**Kick-off: liquid cold plate for a 700 W chip**

Test labs and builders of special servers need a liquid cold plate for one large processor. We expect to sell 300 a year.

**Chip and board**
- The chip is 40 x 40 mm and gives off 700 W. Its top stands 4 ±0.2 mm above the board.
- Press it with 400 to 800 N. Its face may reach 65 °C.
- The board has four flush M3 bushes, 5 mm deep, on 68 x 96 mm. Test benches have M6 bolts coming up on the same pattern.
- Components 10 mm tall stand just beyond both ends of the plate.

**Loop**
- 1 l/min of 25% propylene glycol in water, at 30 °C. The plate may take 0.34 bar of pressure drop.
- 3 bar working, 9 bar proof.
- Aluminium, zinc and plain steel must not touch the coolant.
- Racks are piped from either side, so flow must work both ways.
- Hoses are EPDM, 12.7 mm bore and 19 mm outside, with ear clamps 7 mm wide. They get tugged: allow 100 N sideways at the end of a connection. Labs must be able to change the connections for standard ones of their own.

**Room and handling**
- At most 90 mm wide, 180 mm long over the hose connections and 60 mm above the board.
- At most 2 kg, because the board carries it.
- A technician swaps it from above with a hand tool and lifts it out full. No loose parts over the board.
- Labs must be able to open it for cleaning.

**Making it**
- Factory cost: 300 euros at most.
- Our maker is a general machine shop. It prints no metal, and has nobody to fit parts by hand.

---

## 700 W through a 40 mm square

The coolant carries 0.0169 kg/s x 3,950 J/kgK = 67 W/K, so it warms by 10.5 K whatever I do. That leaves about 25 K of the allowed 35 K for the metal and the liquid film. The film needs area.

| Choice | Alternative | Why it loses | Taken |
|---|---|---|---|
| Heat transfer | Six drilled 6 mm holes under the chip | 45 cm² at a generous 1,000 W/m²K gives 155 K | Narrow channels between fins |
| Closing | Brazed lid | Cannot be opened; the heat softens the copper | Screws and a rubber seal |
| Port direction | Spigots on top | Their ends stand 55 mm above the board, with no room left to bend a hose | Ports on the ends |
| Port height | Ports wholly below a flat rim | Rim rises from 18 to 26 mm and adds about 0.4 kg, which breaks 2 kg | Ports centred on the rim plane, in raised collars |
| Spreading the flow | Plain funnel, 10° a side | 131 mm long at each end | Weir and vanes |

The port height follows from the 10 mm components. The fitting's hexagon is 20.4 mm over its corners. With its axis 22 mm above the board it clears them by 1.8 mm.

## Channels that a saw can reach

There are 32 channels, 0.5 mm wide at 1.6 mm pitch, and up to 10.5 mm deep. An end mill would have to reach 21 times its diameter, and spark erosion is too slow for 300 euros. A standard 40 x 0.5 mm slitting saw, on a special slim arbor, cuts them in the solid body, so no fin block has to be joined on. The blade's usual 10 mm bore fills all 5 mm between axis and rim, and the outermost cut runs 0.85 mm from the wall, so an arbor with a thinner neck and a flush clamp must be drawn and tried before release.

The blade's size is tight both ways. A 30 mm blade would put its axis level with the rim, with no room for an arbor. A 50 mm blade needs 41 mm of length to reach full depth, and the middle channels have 35.5 mm.

The price is a curved floor. The base is 3 mm thick at mid-length and thickens toward both ends, so the chip's edges are cooled less than its middle.

Each channel has about 270 mm² of wall a side, 170 cm² in all. At about 3,600 W/m²K the film would take 11 K, but the fins cool toward their tips and are about 70% effective, so it takes 16 K. The 3 mm base adds 3 K, and 0.05 mm of paste at 5 W/mK adds 4 K. With the coolant's 10.5 K I estimate 64 °C at the chip face, before the shallow channel ends are counted.

## One port, 32 channels

A 5.5 mm hole slants from each port through the flank of a closed trunk, into a room behind two cross arms. The arms stop 4.5 mm below the lid and act as a weir across the width. A pad under the lid covers the fins with 0.1 mm of play and leaves only the heads of the vane passages open. Liquid drops in there and runs between the vanes to the channels.

Every second channel starts inside a fork of two fins. A gallery 5 mm wide and 3 mm deep in the pad feeds it. The far manifold is the first one turned half round, so either port can be the inlet.

The ports are G1/8. The trunk is 13.2 mm wide behind the collar, and a G1/4 thread of 13.16 mm would break through it. The pressure allowance is generous enough for the smaller thread's 5.5 mm throat.

## Sealing a rim that the ports cross

The seal is one moulded loop of 1.78 mm cord in a groove 1.35 mm deep: 24% squeeze, 71% full. It arches over both collars, under saddles in the lid. A moulded loop needs no hand-made joint.

On the long sides the groove bends inboard of the screws. With a straight groove the screws would sit outside it and, with the same metal beyond them, the plate would grow to about 91 mm.

The lid is 8 mm thick, and 12 mm only in bridges over the collars. At 12 mm all over it would add 0.28 kg and break the mass limit. The pad has 0.05 mm of play a side in the cavity and centres the saddles, so nobody has to align them.

At 9 bar about 6,200 mm² inside the seal pushes with 5.6 kN, or 0.7 kN a screw on average and an estimated 1.3 kN on the worst. Eight M4 screws at 1.5 N m give about 1.9 kN each. As a strip 65.6 mm wide, the lid sees 0.9 x 65.6²/8 ÷ (8²/6) = 45 MPa, well under the yield of half-hard copper.

## Pressing a chip whose height varies

Plain screws would turn 0.2 mm of chip tolerance into an unknown force. Instead, four shoulder screws land on the bushes and springs set the load. Wire of 1.5 mm, 8.8 mm across with 5 active coils, gives 26.5 N/mm. Compressed from 20 to 15 mm, each spring gives 132 N, 530 N in all. Chip tolerance moves that to between 510 and 550 N.

A clip under the lid keeps each screw captive. The 4 mm shoulders pass through the threads of the M6 corner holes. For bench use, the clips are pulled sideways and the screws taken out.

The bench's M6 bolts bypass the lid's springs, and tightened solid they would press with an unknown force. So four more springs come in the box, to go under the bolts' heads below the bench: 1.6 mm wire, 10 mm across and 16 mm long, with 4 active coils and 28 N/mm. An M6 thread moves 1 mm a turn, so five turns after a spring begins to press give 141 N, about 560 N in all, whatever the chip's height. All four springs must just touch before the count starts, and the bolts are then turned crosswise, one turn at a time; otherwise the plate tips on the chip and spoils the count. A turn more or less on all four still leaves 450 to 680 N. The bolts must turn freely in the bench and, with the springs pressed to 11 mm, end 10 to 20 mm above the board.

## Pieces and how they are made

| Piece | Material | Process | What it asks of the shape |
|---|---|---|---|
| Body | Copper, half-hard | Milled from plate, drilled, sawn; chip face cut last | Passages that admit a 1.5 mm cutter, round inside corners |
| Lid | Copper, half-hard | Milled from plate | All that seals or locates on one side, cut in one set-up |
| Fittings, 2 | Stainless 316 | Turned from hexagon bar | Thread relief, lead-in chamfers |
| Lid seal | EPDM | Compression moulded | Even section, parting along the middle of the cord |
| Springs, 4 | Spring steel, blackened | Coiled | Closed ends, a guide on the screw |
| Bench springs, 4 | Spring steel, blackened | Coiled, ends ground | Closed ends, ground flat: the coils touch at 9.6 mm, and six turns press them to 10 mm |

Bought: O-rings 10.82 x 1.78 and 8 x 1.5, M4 x 16 screws, shoulder screws 4 x 45 with M3 tips, and DIN 6799 clips. Lid and body are the same metal, so they form no galvanic pair.

## Putting it together

1. Roll the O-rings on to the fittings and screw these in to 5 N m.
2. Lay the seal in its groove without twisting it.
3. Put the shoulder screws through springs and lid, and snap on the clips.
4. Lower the lid until its pad enters the cavity, and tighten its screws crosswise.
5. Test for leaks, cap the spigots and pack the four bench springs, with a card that says how to set them.

## Against the brief

| Target | Verdict |
|---|---|
| Chip face 65 °C | Not shown: estimate 64 °C, without the shallow channel ends. The whole plate's heat flow must be calculated, and the channels set closer if the chip face exceeds 65 °C; then to be tested |
| Drop 0.34 bar | To be tested; estimate 0.03 bar |
| 9 bar proof | Lid and screws hold by the sums above; the body's 3 mm base and tightness to be tested |
| Press 400 to 800 N | Met: 510 to 550 N on the lid's springs; about 560 N on the bench, with the springs from the box under the heads of bolts that turn freely and are long enough; the buyer must say whether the benches' bolts are |
| M3 and M6 patterns | Met: 68 x 96 mm; M3 tips 4 mm long |
| 10 mm components | Met: 11.6 mm under the hexagons with the lowest chip; clamp ears must point up |
| Width 90, length 180, height 60 mm | Met: 80, 159 and 48 mm |
| Mass 2 kg | Met: 1.8 kg, of which the lid is about 0.67 |
| Wetted materials | Met: copper, stainless steel, EPDM |
| Flow both ways | Met: half-turn symmetry |
| Hose and clamp | Met: 13.4 mm spigot, 9.5 mm between hexagon and ring groove |
| 100 N sideways | Fitting met: about 65 MPa of bending and 88 of preload in the neck, against 205 yield. Contact on the chip missed: a tug up or down opens part of it |
| Standard connections | Met only for G1/8 fittings that seal on the port's face, outside its 11.4 mm mouth, and whose studs reach well past its first 2.6 mm, which has no thread; to be checked against the labs' own |
| Swap from above, no loose parts | Met on a server's board: captive screws; side recesses give fingers a hold under the lid's edge; to stay full, it needs dripless couplings in the host's hoses, which the buyer has yet to confirm. Swap from above missed on a bench, where the M6 bolts are turned from below; this stays open: can benches take flush M3 bushes instead, for the shoulder screws? |
| Opens for cleaning | Met: eight screws |
| 300 euros | Not costed, so quotes for all pieces are needed before release; served by sawn fins, bought hardware and a lid that locates itself |

Weak spots I accept:
- There is no vent. Filled lying flat, the plate can keep about 0.4 ml of air in each saddle and 0.8 ml in each gallery, so it should be filled standing on end.
- Seal squeeze varies on the flanks of the collars, by estimate from 21 to 27%.
- The port thread engages only about five full pitches.
- How evenly the vanes share the flow is unproven until tested.

One I don't accept: a 100 N tug straight up at a spigot's end, 79.5 mm from the centre, moves the pressure on the chip up to 100 x 79.5 ÷ (510 - 100) = 19 mm off centre, close to its edge, so most of the face loses contact until the tug ends. Stiffer springs can't cure it, as the whole face stays pressed only from 100 + 100 x 79.5 ÷ (40/6) = 1,290 N. Each hose must be anchored to the chassis or bench close to its spigot, so that tugs end there, by an anchor that opens from above and keeps its parts, so that the plate still lifts out; can the buyer's hosts make room for that?

I haven't put the hose anchors into the model below, and they hold up the plate's release. The model shows the plate for a server's board, so the bench springs aren't in it either.

design.py (build123d, millimetres) builds the pieces and their assembly, and ends with product, the parts list, where each made piece names the folder of its shop programs. Its other words: bodies: what moves as one, the first standing still; joins: how the copies of a body hold; joints: a tree, each at 0 in the pose drawn; after: joints that move first; loose: taken away before the rest moves; flexible: thin and springy; stops: copies that meet at the end of a range; springs: their two ends; order: each copy with the way it comes from, and how far; show: about six seconds of the product at work; beside: lies by the product; prop: only held or worked on; hosted: borne by the machine named in part_of; part_of: the larger machine; yearly: how many are made in a year; spec: the ratings, loads, sizes and flows of such a product; turn: leaves its place by turning; tools: tool points with their payload.

FILE: design.py
from functools import cache
from math import radians, sqrt, tan

from build123d import *


# Body, half-hard copper like the lid; the ports lie along Y, in the plane of the rim
WIDTH, LENGTH, RIM, CORNER, EDGE = 80, 108, 18, 4, 0.4
RECESS_L, RECESS_DEEP, RECESS_R, RECESS_LIP, LEDGE = 73, 3, 2.2, 0.7, 4.5
MOUNT_X, MOUNT_Y, MOUNT_D, MOUNT_MOUTH = 34, 48, 6, (7, 2)  # ISO M6, for bolting to a test bench; mouth: across, deep
SIDE_X, SIDE_Y, END_X, END_Y = 32.8, 21.5, 13.5, 50.2  # the lid's screws
SCREW_D, SCREW_MOUTH = 4, (4.8, 1)  # ISO M4
SCREW_CORE, SCREW_TAP, SCREW_DRILL = 3.3, 10, 12
SCREW_L, SCREW_HEAD, SCREW_KEY = 16, (7, 4), (3, 2.2)  # ISO 4762 A2-70, tightened to 1.5 N m
MOUNTS = [(i * MOUNT_X, j * MOUNT_Y) for i, j in ((1, 1), (1, -1), (-1, -1), (-1, 1))]
SCREWS = [(i * x, i * y) for i in (1, -1) for x, y in ((END_X, END_Y), (SIDE_X, SIDE_Y), (SIDE_X, -SIDE_Y), (END_X, -END_Y))]

# Cavity
WAIST_X, BAY_X, BAY_Y, SHOULDER_Y, CAVITY_RADII = 25.9, 30.6, 43, (26.5, 29.5), (5, 3, 8, 4)
NOTCH_X, NOTCH_L = 10.2, 2  # the end wall turns toward the collar as far as a cutter goes
TIPS, FLOOR, CHANNELS, PITCH = 13.5, 9, 32, 1.6
GAP, BEVEL_W = 0.5, 0.9  # channels are sawn, and bevelled at the fin tips
ROOT, SAW_D, OVERRUN = 3, 40, 1.5  # base under the channels, whose ends follow the saw and run on into the passages
RUN_OUT = sqrt((TIPS - ROOT) * (SAW_D - TIPS + ROOT))

# Manifold at the -Y end; the other is the same, turned half round. Coolant leaves the trunk and spreads over the arms.
# The lid's pad leaves only the head of each passage open, so it drops in there and runs between the vanes to the channels.
ARM_Y, ARM_W, FLUTE_W, FLUTE_DEEP, TAPER = -34.7, 3.4, 1.5, 0.3, 3.5
ARM_IN, ARM_OUT = ARM_Y + ARM_W / 2, ARM_Y - ARM_W / 2
VANES = [  # from the left: y where it forks into two fins, its width at the waist and foot, its course
    (-27.5, 0.8, 1.5, [(-24.6, -30.5), (-23.8, -33.5)]),
    (-22, 0.9, 1.5, [(-21.2, -26), (-20.9, -30), (-20.3, -33.5)]),
    (-21, 0.9, 1.5, [(-17.6, -25), (-16.9, -29), (-16.6, -33.5)]),
    (-20, 0.9, 1.5, [(-14.3, -24), (-13.1, -28), (-13.2, -33.5)]),
    (-18.5, 0.9, 1.5, [(-11, -22.5), (-9.5, -26.8), (-9.6, -33.5)]),
    (-17, 0.9, 0.8, [(-8.2, -20.3), (-6.8, -23.4), (-4.6, -25.8)]),
    (-17, 1, 1.4, [(-4.9, -20.5), (-4.5, -25), (-5.2, -30.5)]),
    (-17, 0.9, 0.8, [(-1.6, -20.5), (-0.9, -23.2), (-0.8, -26.3)]),
    (-17, 1.2, 2.4, [(1.9, -20.5), (1.9, -23.3), (-0.8, -26.3), (-4.2, -29.6), (-5.8, -33.5)]),
    (-17, 1.2, 4.2, [(5.2, -20.5), (5.5, -24.2), (2.9, -28.8), (1.2, -33), (3.3, -36.7), (7.4, -40), (12.4, -44.4)]),
    (-17, 0.9, 0.8, [(8.7, -21), (8.7, -24.4), (4, -27.3)]),
    (-17, 0.9, 0.9, [(11.9, -21), (11.9, -25.8), (6.8, -32.3)]),
    (-17, 0.9, 0.8, [(15.1, -21.3), (15.1, -25.4), (9.8, -29)]),
    (-17, 0.9, 1.5, [(18.2, -21.6), (18, -26.8), (12, -33.7)]),
    (-17, 0.8, 1.5, [(21.1, -22), (20.7, -27.6), (16.8, -33.7)]),
    (-17, 0.8, 1.5, [(23.7, -23), (23.5, -29), (21.2, -33.7)]),
]  # the closest vanes are merged to let a cutter between them
FORKS = [y for y, *_ in VANES + VANES[-1:]]
RIBS = [  # width at the head, waist and foot; course
    ((1.2, 1.2, 1.8), [(1.8, -31), (4.5, -31), (7.5, -32.8), (11, -34.3)]),  # root of the short arm
    ((0.9, 0.9, 0.9), [(3.8, -37.4), (6.8, -36.3), (10, -35)]),  # strut
    ((3, 0.9, 1.5), [(27.5, -26.3), (26.9, -30), (25.5, -33.5)]),  # vane from the side wall
]
LONG_ARM = [(-7, ARM_IN, 3), (-5.2, -27.5, 0), (-4.8, -40, 0), (-5.8, -42, 0), (-7, ARM_OUT, 3.5)]  # its inner end: x, y, radius
SHORT_ARM = [(9.5, ARM_IN, 3), (6.5, -32, 0), (10, ARM_OUT, 3)]
CROTCH_R = 0.8  # where two vanes meet at a sharp angle
CROTCHES = [(-5, -24.8), (-4.4, -28.8), (-0.3, -25), (5.7, -25.8), (12, -27.4), (2.5, -30.4), (5, -37.4), (9, -35), (13.4, -33), (18, -33)]
FLUTES = [(12, 28), (-28, -12)]  # along each arm: from x, to x
TRUNK = [(-47, 0, 6.6, 24.6), (-45, 0, 6.35, 24.35), (-42.5, -0.5, 5.4, 23.1), (-40.5, -1.7, 4.4, 20.9), (-38.7, -3.2, 3.6, 18.4),
         (-36.8, -4.7, 2.9, 16.2), (-35, -5.8, 2.4, 14.6), (-33.5, -6, 1.8, 13.8), (-32, -5.8, 0.9, 13.1)]  # y, x, half width, top

# Ports: ISO 228 G1/8, the largest pipe thread that the trunks take at full length, sealed by a ring in the mouth
COLLAR_D, COLLAR_L = 16.5, 7
G_MAJOR, G_PITCH, G_DRILL = 9.728, 0.907, 8.8
PORT_TAP, PORT_DEEP, PORT_SEAT = 10.2, 11.6, (10.6, 2.6)
PORT_MOUTH, PORT_LEAD = 11.4, 20  # a cone, wider than the ring, leads it into its seat
OUTLET_D, OUTLET_Y, OUTLET_L, OUTLET_SLANT, OUTLET_TURN = 5.5, -48.5, 11.3, 21, 40  # slants out through the trunk's flank

# Seals. The lid seal is one endless cord in a standard face groove for liquids; it crosses each collar at its outer end
CORD, GROOVE_W, GROOVE_DEEP = 1.78, 2.6, 1.35
SEAL_X, SEAL_BEND, SEAL_CUT = 34, 4.1, 7.5
ARCH_Y, ARCH_TURN, CORD_DEEP = 51.9, 1.6, GROOVE_DEEP - CORD / 2  # the arches that close the loop
STEM_RING = (10.82, 1.78)  # AS568-013: bore, cord
PORT_RING = (8, 1.5)

# Fitting, measured from its shoulder. The stem is a spigot for 1/2 inch (12.7) EPDM hose: the ring is its bead,
# and a 7 wide ear clamp sits between ring and hexagon. Hoses and their dripless couplings are the host's
HEX_AF, HEX_FROM, HEX_TO, FLANGE_D, HEX_TURNS = 18, 1, 9.3, COLLAR_D, (50, 8)
CONE_D = 20.4  # the hexagon's corners are turned to this, and off at 30 degrees
CONE_L = (CONE_D - FLANGE_D) / 2 * tan(radians(30))
STEM_D, STEM_L, STEM_R, BORE = 13.4, 25.5, 1.2, 9
BAND_D, BAND_AT, BAND_W, RING_AT, RING_GROOVE, RING_ROOT = 13.1, 16, 2, 20, 2.4, 11.1
NOSE_D, NOSE_AT, LEAD = 12.6, 22.6, 0.5
STUD_L, STUD_LEAD, NECK_D, THROAT_D, THROAT_TO = 8, 0.7, 8.2, 5.5, 4
STEP_D, STEP_L = 10.8, 0.6  # keeps the port ring behind the cone

# Lid: its pad fits between the cavity's walls and locates it; a bridged saddle takes each collar and trunk
LID_T, SIDE_PLAY, TIP_PLAY, SADDLE_PLAY = 8, 0.05, 0.1, 0.2
PAD_X, PAD_H = WAIST_X - SIDE_PLAY, RIM - TIPS - TIP_PLAY
PAD_END = [(-PAD_X, -30, 2), (-14, -30, 2), (-9.5, -21, 6.5), (14, -21, 6.5), (19, -30, 2), (PAD_X, -30, 2)]  # x, y, radius
GALLERY = [(-WAIST_X - 3, -23), (-9, -15.5), (WAIST_X + 3, -15.5)]  # a groove in the pad over the forks feeds the channel inside each
GALLERY_W, GALLERY_DEEP = 5, 3
SADDLE_R, SADDLE_Y, LIP = COLLAR_D / 2 + SADDLE_PLAY, 45.5, 1  # the round lip slides over the seal
LIP_X = sqrt((SADDLE_R + LIP) ** 2 - LIP ** 2)
BRIDGE_W, BRIDGE_L, LID_H, SCREW_CLEAR = 19, 18, LID_T + SCREW_HEAD[1], 4.5
LID_AT, LID_LIFT = -160, 35

# Mounting: four captive shoulder screws ride in the lid and pass clear through the corner threads. They go into the host's
# M3 bushes on 68 x 96 until their shoulders land at board level; then the springs press the chip with 530 N
CHIP, CHIP_H, WATTS = 40, 4, 700
SHOULDER_D, SHOULDER_L, SHOULDER_HEAD, SHOULDER_KEY, TIP_D, TIP_PITCH = 4, 45, (9, 3), (2.5, 2), 3, 0.5
GUIDE_D, TRAVEL = 5.4, CHIP_H + 0.5  # a step guides the spring, and meets the lid only if no board stops the screw
CLIP_BORE, CLIP_D, CLIP_T, CLIP_PLAY, CLIP_SLOT_W, CLIP_SLOT_H = 3.2, 7, 0.6, 0.05, 7.5, TRAVEL + 1  # DIN 6799
SPRING_WIRE, SPRING_D, SPRING_COILS, SPRING_FREE, SPRING_L = 1.5, 8.8, 5, 20, SHOULDER_L - RIM - LID_T

BELOW = (Align.CENTER, Align.CENTER, Align.MAX)
ENDS = [Rot(0, 0, 0), Rot(0, 0, 180)]
PORTS = [end * Pos(0, -LENGTH / 2, RIM) * Rot(90, 0, 0) for end in ENDS]
OUTLETS = [end * Pos(0, OUTLET_Y, RIM) * Rot(0, -OUTLET_TURN, 0) * Rot(90 - OUTLET_SLANT, 0, 0) for end in ENDS]


def channel_x(i):
    return (i - (CHANNELS - 1) / 2) * PITCH


def channel(i):
    """It lies inside a fork at one end and opens into a passage at the other: x, its two forks, the saw's two centres."""
    near, far = FORKS[max((i + 1) // 2, 1)], -FORKS[max((CHANNELS - i) // 2, 1)]
    return channel_x(i), (near, far), (near + RUN_OUT - OVERRUN * (i % 2), far - RUN_OUT + OVERRUN * (1 - i % 2))


def both_ends(shape):
    return [end * shape for end in ENDS]


def outline(recessed=False):
    with BuildSketch() as s:
        RectangleRounded(WIDTH, LENGTH, CORNER)
        if recessed:
            with GridLocations(WIDTH, 0, 2, 1):
                RectangleRounded(2 * RECESS_DEEP, RECESS_L, RECESS_R, mode=Mode.SUBTRACT)
            fillet(s.vertices().group_by(lambda v: (abs(round(v.X)), -abs(round(v.Y))))[-1], RECESS_LIP)
    return s.sketch


def cavity():
    x, y = NOTCH_X - NOTCH_L, BAY_Y + NOTCH_L
    with BuildSketch() as s:
        with BuildLine():
            FilletPolyline((0, 0), (WAIST_X, 0), (WAIST_X, SHOULDER_Y[0]), (BAY_X, SHOULDER_Y[1]), (BAY_X, BAY_Y), (NOTCH_X, BAY_Y), (x, y), (0, y),
                           radius=[0, 0, *CAVITY_RADII, 0, 0], close=True)
        make_face()
        mirror(about=Plane.XZ)
        mirror(about=Plane.YZ)
    return s.sketch


def seal_line():
    """In plan, a quarter of the seal: from the middle of a side, inboard of two screws, to the collar's crown."""
    x, y, peak = END_X - SEAL_BEND, END_Y - SEAL_BEND, SIDE_X - 2 * SEAL_BEND
    flank = (SEAL_X - peak) * tan(radians(30))
    with BuildLine() as line:
        FilletPolyline((SEAL_X, 0), (SEAL_X, SIDE_Y - flank), (peak, SIDE_Y), (SEAL_X, SIDE_Y + flank), (SEAL_X, y - SEAL_CUT),
                       (SEAL_X - SEAL_CUT, y), (x, y), (x, ARCH_Y), (0, ARCH_Y), radius=[SEAL_BEND] * 6 + [ARCH_TURN])
    return line.wire()


def groove():
    with BuildSketch() as s:
        add(Face(seal_line().offset_2d(GROOVE_W / 2)))
        split(bisect_by=Plane.YZ)
        split(bisect_by=Plane.XZ, keep=Keep.BOTTOM)
        mirror(about=Plane.XZ)
        mirror(about=Plane.YZ)
    return s.sketch


def saddle_z(x, below):
    """Height over the rim of a face that keeps so far below the lid: over the collar, round the lip, and flat."""
    if abs(x) < LIP_X * (SADDLE_R - below) / (SADDLE_R + LIP):
        return sqrt((SADDLE_R - below) ** 2 - x * x)
    return LIP - sqrt((LIP + below) ** 2 - max(LIP_X - abs(x), 0) ** 2)


def saddle(below=0):
    """All that lies under that face, across the ports."""
    with BuildSketch(Plane.XZ) as s:
        Circle(SADDLE_R - below)
        with Locations((0, -below)):
            Rectangle(2 * LIP_X + 1, RIM, align=(Align.CENTER, Align.MAX))
        fillet(s.vertices().sort_by_distance((0, 0))[:2], LIP + below)
    return s.sketch


def rib(widths, course, heading=None):
    """A curved wall in plan, which tapers from its head and flares into its foot."""
    head, waist, foot = widths
    course = [Vector(p) for p in course]
    spine = Edge.make_spline(course, [(heading or course[1] - course[0]).normalized(), (course[-1] - course[-2]).normalized()])
    sides, steps = ([], []), round(spine.length)
    for t in (k / steps for k in range(steps + 1)):
        a, b = (max(1 - u * spine.length / TAPER, 0) for u in (t, 1 - t))
        width = waist + (head - waist) * a * a * (3 - 2 * a) + (foot - waist) * b * b
        for side, turn in zip(sides, (90, -90)):
            side.append(spine @ t + (spine % t).rotate(Axis.Z, turn) * width / 2)
    with BuildSketch() as s:
        with BuildLine():
            for side in sides:
                Spline(side)
            for k in (0, -1):
                Line(sides[0][k], sides[1][k])
        make_face()
    return s.sketch


def manifold():
    """In plan: half of the field that the fins are sawn from, and the vanes and arms at that end."""
    with BuildSketch() as s:
        for k, y in enumerate(FORKS):
            with Locations((-BAY_X, y)):
                Rectangle(BAY_X + channel_x(2 * k + 0.5), -y, align=Align.MIN)
        with Locations(*[(channel_x(2 * k - 1), y) for k, y in enumerate(FORKS)]):
            Circle(PITCH / 2, mode=Mode.SUBTRACT)
        for k, (y, waist, foot, course) in enumerate(VANES):
            add(rib((PITCH, waist, foot), [(channel_x(2 * k), y), *course], Vector(0, -1)))
        for widths, course in RIBS:
            add(rib(widths, course))
        for wall, end in ((-BAY_X - 1, LONG_ARM), (BAY_X + 1, SHORT_ARM)):
            with BuildLine():
                FilletPolyline((wall, ARM_IN), *[p[:2] for p in end], (wall, ARM_OUT), radius=[0, *[p[2] for p in end], 0], close=True)
            make_face()
        fillet([s.vertices().sort_by_distance(p)[0] for p in CROTCHES], CROTCH_R)
    return s.sketch


@cache
def trunk():
    """The horn that runs down from the collar into the long arm."""
    with BuildPart() as p:
        for y, x, half, top in TRUNK:
            with BuildSketch(Plane.XZ.offset(-y)):
                with BuildLine():
                    arch = ThreePointArc((x - half, top - half), (x, top), (x + half, top - half))
                    Polyline(arch @ 1, (x + half, FLOOR - 1), (x - half, FLOOR - 1), arch @ 0)
                make_face()
        loft()
    return p.part


def make_body():
    # the chip face is flat within 0.02, Ra 0.8; deburred, flushed and, with its lid on, tested for leaks
    with BuildPart() as p:
        extrude(outline(), LEDGE)
        extrude(outline(recessed=True), RIM)
        levels = p.edges().group_by(Axis.Z)
        chamfer(levels[0] + levels[-1], EDGE)
        # cavity, then vanes and arms
        extrude(Pos(Z=FLOOR) * cavity(), RIM, dir=(0, 0, 1), mode=Mode.SUBTRACT)
        with BuildSketch(Plane.XY.offset(FLOOR)):
            add(both_ends(manifold()))
        extrude(amount=TIPS - FLOOR)
        with BuildSketch(Plane.XY.offset(TIPS)):
            for a, b in FLUTES:
                with Locations(*both_ends(Pos((a + b) / 2, ARM_Y))):
                    SlotCenterToCenter(b - a, FLUTE_W)
        extrude(amount=-FLUTE_DEEP, mode=Mode.SUBTRACT)
        # trunks, collars, seal groove and ports
        add(both_ends(trunk()))
        with Locations(*PORTS):
            Cylinder(COLLAR_D / 2, COLLAR_L, align=BELOW)
        with BuildPart(mode=Mode.SUBTRACT):
            extrude(Pos(Z=RIM - GROOVE_DEEP) * groove(), COLLAR_D, dir=(0, 0, 1))
            extrude(Pos(Z=RIM) * saddle(GROOVE_DEEP), LENGTH, both=True, mode=Mode.SUBTRACT)
        with Locations(*PORTS):
            Hole(G_DRILL / 2, PORT_DEEP)
            Hole(G_MAJOR / 2, PORT_TAP)
            CounterSinkHole(PORT_SEAT[0] / 2, PORT_MOUTH / 2, PORT_SEAT[1], 2 * PORT_LEAD)
        with Locations(*OUTLETS):
            Cylinder(OUTLET_D / 2, OUTLET_L, align=BELOW, mode=Mode.SUBTRACT)
        # tapped holes
        with Locations(*[(x, y, RIM) for x, y in MOUNTS]):
            CounterBoreHole(MOUNT_D / 2, MOUNT_MOUTH[0] / 2, MOUNT_MOUTH[1])
        with Locations(*[(x, y, RIM) for x, y in SCREWS]):
            CounterBoreHole(SCREW_D / 2, SCREW_MOUTH[0] / 2, SCREW_MOUTH[1], SCREW_TAP)
            Hole(SCREW_CORE / 2, SCREW_DRILL)
        # channels
        with BuildSketch(Plane.XY.offset(TIPS)):
            for x, (near, far), _ in map(channel, range(1, CHANNELS - 1)):
                with Locations((x, (near + far) / 2)):
                    SlotOverall(far - near, BEVEL_W, rotation=90)
        extrude(amount=GAP - BEVEL_W, taper=45, mode=Mode.SUBTRACT)
        for x, _, (a, b) in map(channel, range(CHANNELS)):
            with BuildSketch(Plane.YZ.offset(x - GAP / 2)):
                with Locations(((a + b) / 2, ROOT + SAW_D / 2)):
                    SlotCenterToCenter(b - a, SAW_D)
        extrude(amount=GAP, mode=Mode.SUBTRACT)
    return p.part


def bridges():
    with BuildSketch() as s:
        with GridLocations(0, LENGTH, 1, 2):
            RectangleRounded(BRIDGE_W, 2 * BRIDGE_L, CORNER)
        add(outline(), mode=Mode.INTERSECT)
    return s.sketch


def pad():
    with BuildSketch() as s:
        with BuildLine():
            FilletPolyline(*[(i * x, i * y) for i in (1, -1) for x, y, _ in PAD_END], radius=[r for *_, r in PAD_END] * 2, close=True)
        make_face()
    return s.sketch


def gallery():
    with BuildLine() as line:
        FilletPolyline(*GALLERY, radius=GALLERY_W)
    return line.wire()


def clip_slots():
    with BuildSketch() as s:
        with GridLocations(WIDTH, 2 * MOUNT_Y, 2, 2):
            SlotCenterToCenter(WIDTH - 2 * MOUNT_X, CLIP_SLOT_W)
    return s.sketch


def make_lid():
    with BuildPart() as p:
        extrude(outline(), LID_T)
        extrude(bridges(), LID_H, dir=(0, 0, 1))
        with BuildPart(mode=Mode.PRIVATE) as hollow:
            extrude(saddle(), LENGTH, dir=(0, -1, 0))
            revolve(split(saddle(), Plane.YZ, mode=Mode.PRIVATE), Axis.Z, 180)
        add(both_ends(Pos(Y=-SADDLE_Y) * hollow.part), mode=Mode.SUBTRACT)
        extrude(pad(), PAD_H, dir=(0, 0, -1))
        with BuildSketch(Plane.XY.offset(-PAD_H)):
            add(both_ends(Face(gallery().offset_2d(GALLERY_W / 2))))
        extrude(amount=GALLERY_DEEP, mode=Mode.SUBTRACT)
        extrude(clip_slots(), CLIP_SLOT_H, mode=Mode.SUBTRACT)
        with Locations(*SCREWS, *MOUNTS):
            Hole(SCREW_CLEAR / 2)
    return p.part


def make_fitting():
    stud, neck, flange, stem, nose = (d / 2 for d in (G_MAJOR, NECK_D, FLANGE_D, STEM_D, NOSE_D))
    with BuildPart() as p:
        with BuildSketch(Plane.XZ) as s:
            Polygon((THROAT_D / 2, -STUD_L), (stud - STUD_LEAD, -STUD_L), (stud, STUD_LEAD - STUD_L), (stud, -PORT_SEAT[1]),
                    (neck, -PORT_SEAT[1]), (neck, -STEP_L), (STEP_D / 2, -STEP_L), (STEP_D / 2, 0), (flange, 0),
                    (flange, HEX_FROM), (CONE_D / 2, HEX_FROM + CONE_L),
                    (CONE_D / 2, HEX_TO - CONE_L), (flange, HEX_TO), (stem, HEX_TO), (stem, NOSE_AT - stem + nose), (nose, NOSE_AT),
                    (nose, STEM_L - LEAD), (nose - LEAD, STEM_L), (BORE / 2, STEM_L), (BORE / 2, THROAT_TO), (THROAT_D / 2, THROAT_TO), align=None)
            fillet(s.vertices().sort_by_distance((stem, HEX_TO))[0], STEM_R)
            for d, at, width in ((BAND_D, BAND_AT, BAND_W), (RING_ROOT, RING_AT, RING_GROOVE)):
                with Locations((d / 2, at)):
                    Rectangle(stem, width, align=(Align.MIN, Align.CENTER), mode=Mode.SUBTRACT)
        revolve(axis=Axis.Z)
        with BuildSketch():
            RegularPolygon(HEX_AF / 2, 6, major_radius=False)
        extrude(amount=STEM_L, both=True, mode=Mode.INTERSECT)
    return p.part

def make_seal():
    *flat, turn, _ = seal_line().order_edges()
    with BuildPart() as p:
        with BuildLine() as line:
            add([Pos(Z=-CORD_DEEP) * edge for edge in flat])
            climb = [(q.X, q.Y, saddle_z(q.X, CORD_DEEP)) for q in turn.positions([0, 0.25, 0.5, 0.65, 0.8, 0.9, 1])]
            arch = TangentArc((0, ARCH_Y, SADDLE_R - CORD_DEEP), climb[-1], tangent=(1, 0, 0))
            Spline(climb, tangents=[(0, 1, 0), -(arch % 1)], tangent_scalars=(1, 1))
        with BuildSketch(Plane.XZ):
            with Locations((SEAL_X, -CORD_DEEP)):
                Circle(CORD / 2)
        sweep(path=line.wire())
        mirror(about=Plane.XZ)
        mirror(about=Plane.YZ)
    return p.part


def make_ring(bore, cord):
    return Torus((bore + cord) / 2, cord / 2)


def make_screw(d, length, head, key):
    with BuildPart() as p:
        Cylinder(d / 2, length, align=BELOW)
        with Locations((0, 0, head[1])):
            Cylinder(head[0] / 2, head[1], align=BELOW)
        with BuildSketch(Plane.XY.offset(head[1])):
            RegularPolygon(key[0] / 2, 6, major_radius=False)
        extrude(amount=-key[1], mode=Mode.SUBTRACT)
    return p.part

def make_mounting_screw():
    with BuildPart() as p:
        add(make_screw(SHOULDER_D, SHOULDER_L, SHOULDER_HEAD, SHOULDER_KEY))
        Cylinder(GUIDE_D / 2, SPRING_L - TRAVEL, align=BELOW)
        with Locations((0, 0, -SHOULDER_L)):
            Cylinder(TIP_D / 2, CHIP_H, align=BELOW)
        with BuildSketch(Plane.XY.offset(CLIP_SLOT_H - LID_T - SPRING_L)):
            Circle(SHOULDER_D / 2)
            Circle(CLIP_BORE / 2, mode=Mode.SUBTRACT)
        extrude(amount=-CLIP_T - CLIP_PLAY, mode=Mode.SUBTRACT)
    return p.part


def make_clip():
    with BuildPart() as p:
        with BuildSketch():
            Circle(CLIP_D / 2)
            Circle(CLIP_BORE / 2, mode=Mode.SUBTRACT)
            Rectangle(CLIP_D, 0.85 * CLIP_BORE, align=(Align.MIN, Align.CENTER), mode=Mode.SUBTRACT)
        extrude(amount=CLIP_T)
    return p.part


def make_spring():
    with BuildPart() as p:
        with BuildSketch():
            Circle(SPRING_D / 2)
            Circle(SPRING_D / 2 - SPRING_WIRE, mode=Mode.SUBTRACT)
        extrude(amount=SPRING_L)
    return p.part


def make_chip():
    return Box(CHIP, CHIP, CHIP_H, align=BELOW)


if __name__ == "__main__":
    fitting, screw = make_fitting(), make_screw(SCREW_D, SCREW_L, SCREW_HEAD, SCREW_KEY)
    stem_ring, port_ring = make_ring(RING_ROOT, STEM_RING[1]), make_ring(NECK_D, PORT_RING[1])
    mounting_screw, clip, spring = make_mounting_screw(), make_clip(), make_spring()
    plate, aside = Pos(Z=CHIP_H), Pos(LID_AT, 0, CHIP_H + RIM)
    assembly = Compound(children=[
        plate * make_body(),  # Body-1
        plate * make_chip(),  # Chip-1
        *[plate * port * Rot(0, 0, turn) * fitting for port, turn in zip(PORTS, HEX_TURNS)],  # Fitting
        *[plate * port * Pos(0, 0, RING_AT) * stem_ring for port in PORTS],  # Stem ring
        *[plate * port * Pos(0, 0, -(PORT_SEAT[1] + STEP_L) / 2) * port_ring for port in PORTS],  # Port ring
        plate * Pos(Z=RIM) * make_seal(),  # Lid seal-1
        aside * make_lid(),  # Lid-1
        *[aside * Pos(x, y, LID_T) * screw for x, y in SCREWS],  # Lid screw
        *[aside * Pos(x, y, LID_T) * spring for x, y in MOUNTS],  # Spring
        *[aside * Pos(x, y, LID_T + SPRING_L) * mounting_screw for x, y in MOUNTS],  # Mounting screw
        *[aside * Pos(x, y, CLIP_SLOT_H - CLIP_T) * Rot(0, 0, 180 * (x > 0)) * clip for x, y in MOUNTS],  # Clip
    ])

LID_SCREWS = [f"Lid screw-{k + 1}" for k in range(len(SCREWS))]
SPRINGS, MOUNTING_SCREWS, CLIPS = ([f"{name}-{k + 1}" for k in range(len(MOUNTS))] for name in ("Spring", "Mounting screw", "Clip"))
PRESSES = [f"mount {k + 1}" for k in range(len(MOUNTS))]
MOUTH, PORT_Z = LENGTH / 2 + STEM_L - 2, CHIP_H + RIM
product = {
    "name": "Copper microchannel cold plate",
    "yearly": 300,
    "pieces": {
        "Body": {"folder": "body", "material": "copper", "finish": "copper",
                 "threads": [{"male": False, "d": G_MAJOR, "pitch": G_PITCH, "from": [0, j * (LENGTH / 2 - PORT_SEAT[1]), RIM],
                              "to": [0, j * (LENGTH / 2 - PORT_TAP), RIM]} for j in (-1, 1)]},
        "Lid": {"folder": "lid", "material": "copper", "finish": "copper"},
        "Fitting": {"folder": "fitting", "material": "stainless steel 316", "finish": "stainless steel",
                    "threads": [{"male": True, "d": G_MAJOR, "pitch": G_PITCH, "from": [0, 0, -PORT_SEAT[1]], "to": [0, 0, -STUD_L]}]},
        "Lid seal": {"folder": "lid_seal", "material": "rubber EPDM", "finish": "black rubber"},
        "Spring": {"folder": "spring", "material": "spring steel", "finish": "blackened steel"},
        "Stem ring": {"bought": "ORING {}x{}".format(*STEM_RING), "material": "rubber EPDM", "finish": "black rubber"},
        "Port ring": {"bought": "ORING {}x{}".format(*PORT_RING), "material": "rubber EPDM", "finish": "black rubber"},
        "Lid screw": {"bought": f"ISO4762 M{SCREW_D}x{SCREW_L}", "material": "stainless steel 304", "finish": "stainless steel"},
        "Mounting screw": {"bought": f"heat sink shoulder screw {SHOULDER_D} x {SHOULDER_L}, M{TIP_D}, with clip groove", "hosted": True,
                           "material": "stainless steel 304", "finish": "stainless steel",
                           "threads": [{"male": True, "d": TIP_D, "pitch": TIP_PITCH, "from": [0, 0, -SHOULDER_L], "to": [0, 0, -SHOULDER_L - CHIP_H]}]},
        "Clip": {"bought": f"DIN6799 {CLIP_BORE}", "flexible": True},
        "Chip": {"bought": f"processor chip {CHIP} x {CHIP}, {WATTS} W", "prop": True, "material": "copper", "finish": "nickel", "grams": 40},
    },
    "part_of": "liquid-cooled server",
    "bodies": {"plate": ["Body-1"], "lid": ["Lid-1", *LID_SCREWS, *SPRINGS], **{name: list(copies) for name, *copies in zip(PRESSES, MOUNTING_SCREWS, CLIPS)}},
    "joins": [["Body-1", "Chip-1", "rests"], ["Lid seal-1", "Body-1", "rests"], *[[screw, "Lid-1", "rests"] for screw in LID_SCREWS],
              *[[clip, screw, "snap"] for clip, screw in zip(CLIPS, MOUNTING_SCREWS)]],
    "joints": [{"name": "lid", "type": "turn-slide", "on": "plate", "moves": "lid", "loose": True, "at": [LID_AT / 2, 0, PORT_Z],
                "axis": [0, 0, 1], "range": {"slide": [0, LID_LIFT], "turn": [0, 180]}, "after": {"lid.slide": LID_LIFT}},
               *[{"name": name, "type": "slide", "on": "lid", "moves": name, "at": [LID_AT + x, y, PORT_Z],
                  "axis": [0, 0, -1], "range": [0, TRAVEL]} for name, (x, y) in zip(PRESSES, MOUNTS)]],
    "stops": [{"joint": name, "at": at, "between": [copy, "Lid-1"]}
              for at, copies in ((0, CLIPS), (TRAVEL, MOUNTING_SCREWS)) for name, copy in zip(PRESSES, copies)],
    "springs": [{"copy": copy, "from": ["lid", [LID_AT + x, y, PORT_Z + LID_T]], "to": [name, [LID_AT + x, y, PORT_Z + LID_T + SPRING_L]]}
                for copy, name, (x, y) in zip(SPRINGS, PRESSES, MOUNTS)],
    "beside": ["Lid-1", *LID_SCREWS, *MOUNTING_SCREWS, *CLIPS],
    "order": [
        {"put": ["Body-1"]},
        *[step for k, j in ((1, -1), (2, 1)) for step in (
            {"group": f"port {k}", "steps": [{"put": [f"Fitting-{k}"]},
                                             {"put": [f"Stem ring-{k}"], "from": [0, j, 0], "travel": 10},
                                             {"put": [f"Port ring-{k}"], "from": [0, -j, 0], "travel": 10}]},
            {"put": [f"@port {k}"], "from": [0, j, 0], "travel": 12})],
        {"put": ["Lid seal-1"], "from": [0, 0, 1], "travel": 15},
        {"put": ["Chip-1"], "from": [0, 0, -1], "travel": 10},
        {"group": "lid", "steps": [{"put": ["Lid-1"]},
                                   {"put": SPRINGS, "from": [0, 0, 1], "travel": 10},
                                   {"put": MOUNTING_SCREWS, "from": [0, 0, 1], "travel": 55},
                                   *[{"put": [clip], "from": [x / MOUNT_X, 0, 0], "travel": 12} for clip, (x, _) in zip(CLIPS, MOUNTS)],
                                   {"put": LID_SCREWS, "from": [0, 0, 1], "travel": 20}]},
        {"put": ["@lid"], "from": [0, 0, 1], "travel": 30},
    ],
    "show": [{"move": {"lid.slide": LID_LIFT}, "seconds": 1}, {"move": {"lid.turn": 180}, "seconds": 2.5}, {"move": {"lid.slide": 0}, "seconds": 1.5},
             {"move": {name: CHIP_H for name in PRESSES}, "seconds": 1}],
    "spec": {
        "watts": WATTS,
        "grams": 1800,
        "loads": [{"in": "Body-1", "bar": 3}],
        "loop": {"of": "PG25", "lpm": 1, "bar": 3, "inlet": 30, "drop_bar": 0.34},  # the most that the loop allows; the plate takes about 0.03
        "flows": [{"of": "PG25", "bar": 3, "in": [0, -MOUTH, PORT_Z], "out": [0, MOUTH, PORT_Z], "open": {"lid.turn": 180}, "bore": GAP}],
        "mates": [["Fitting-1", "hose 12.7"], ["Mounting screw-1", f"M{TIP_D}"], ["Body-1", "G1/8"], ["Body-1", "M6"]],
        "swap": {"pull": [0, 0, 1], "grip": "Body-1", "tools": True, "undo": MOUNTING_SCREWS},  # full, with its hoses on and their couplings parted
    },
}
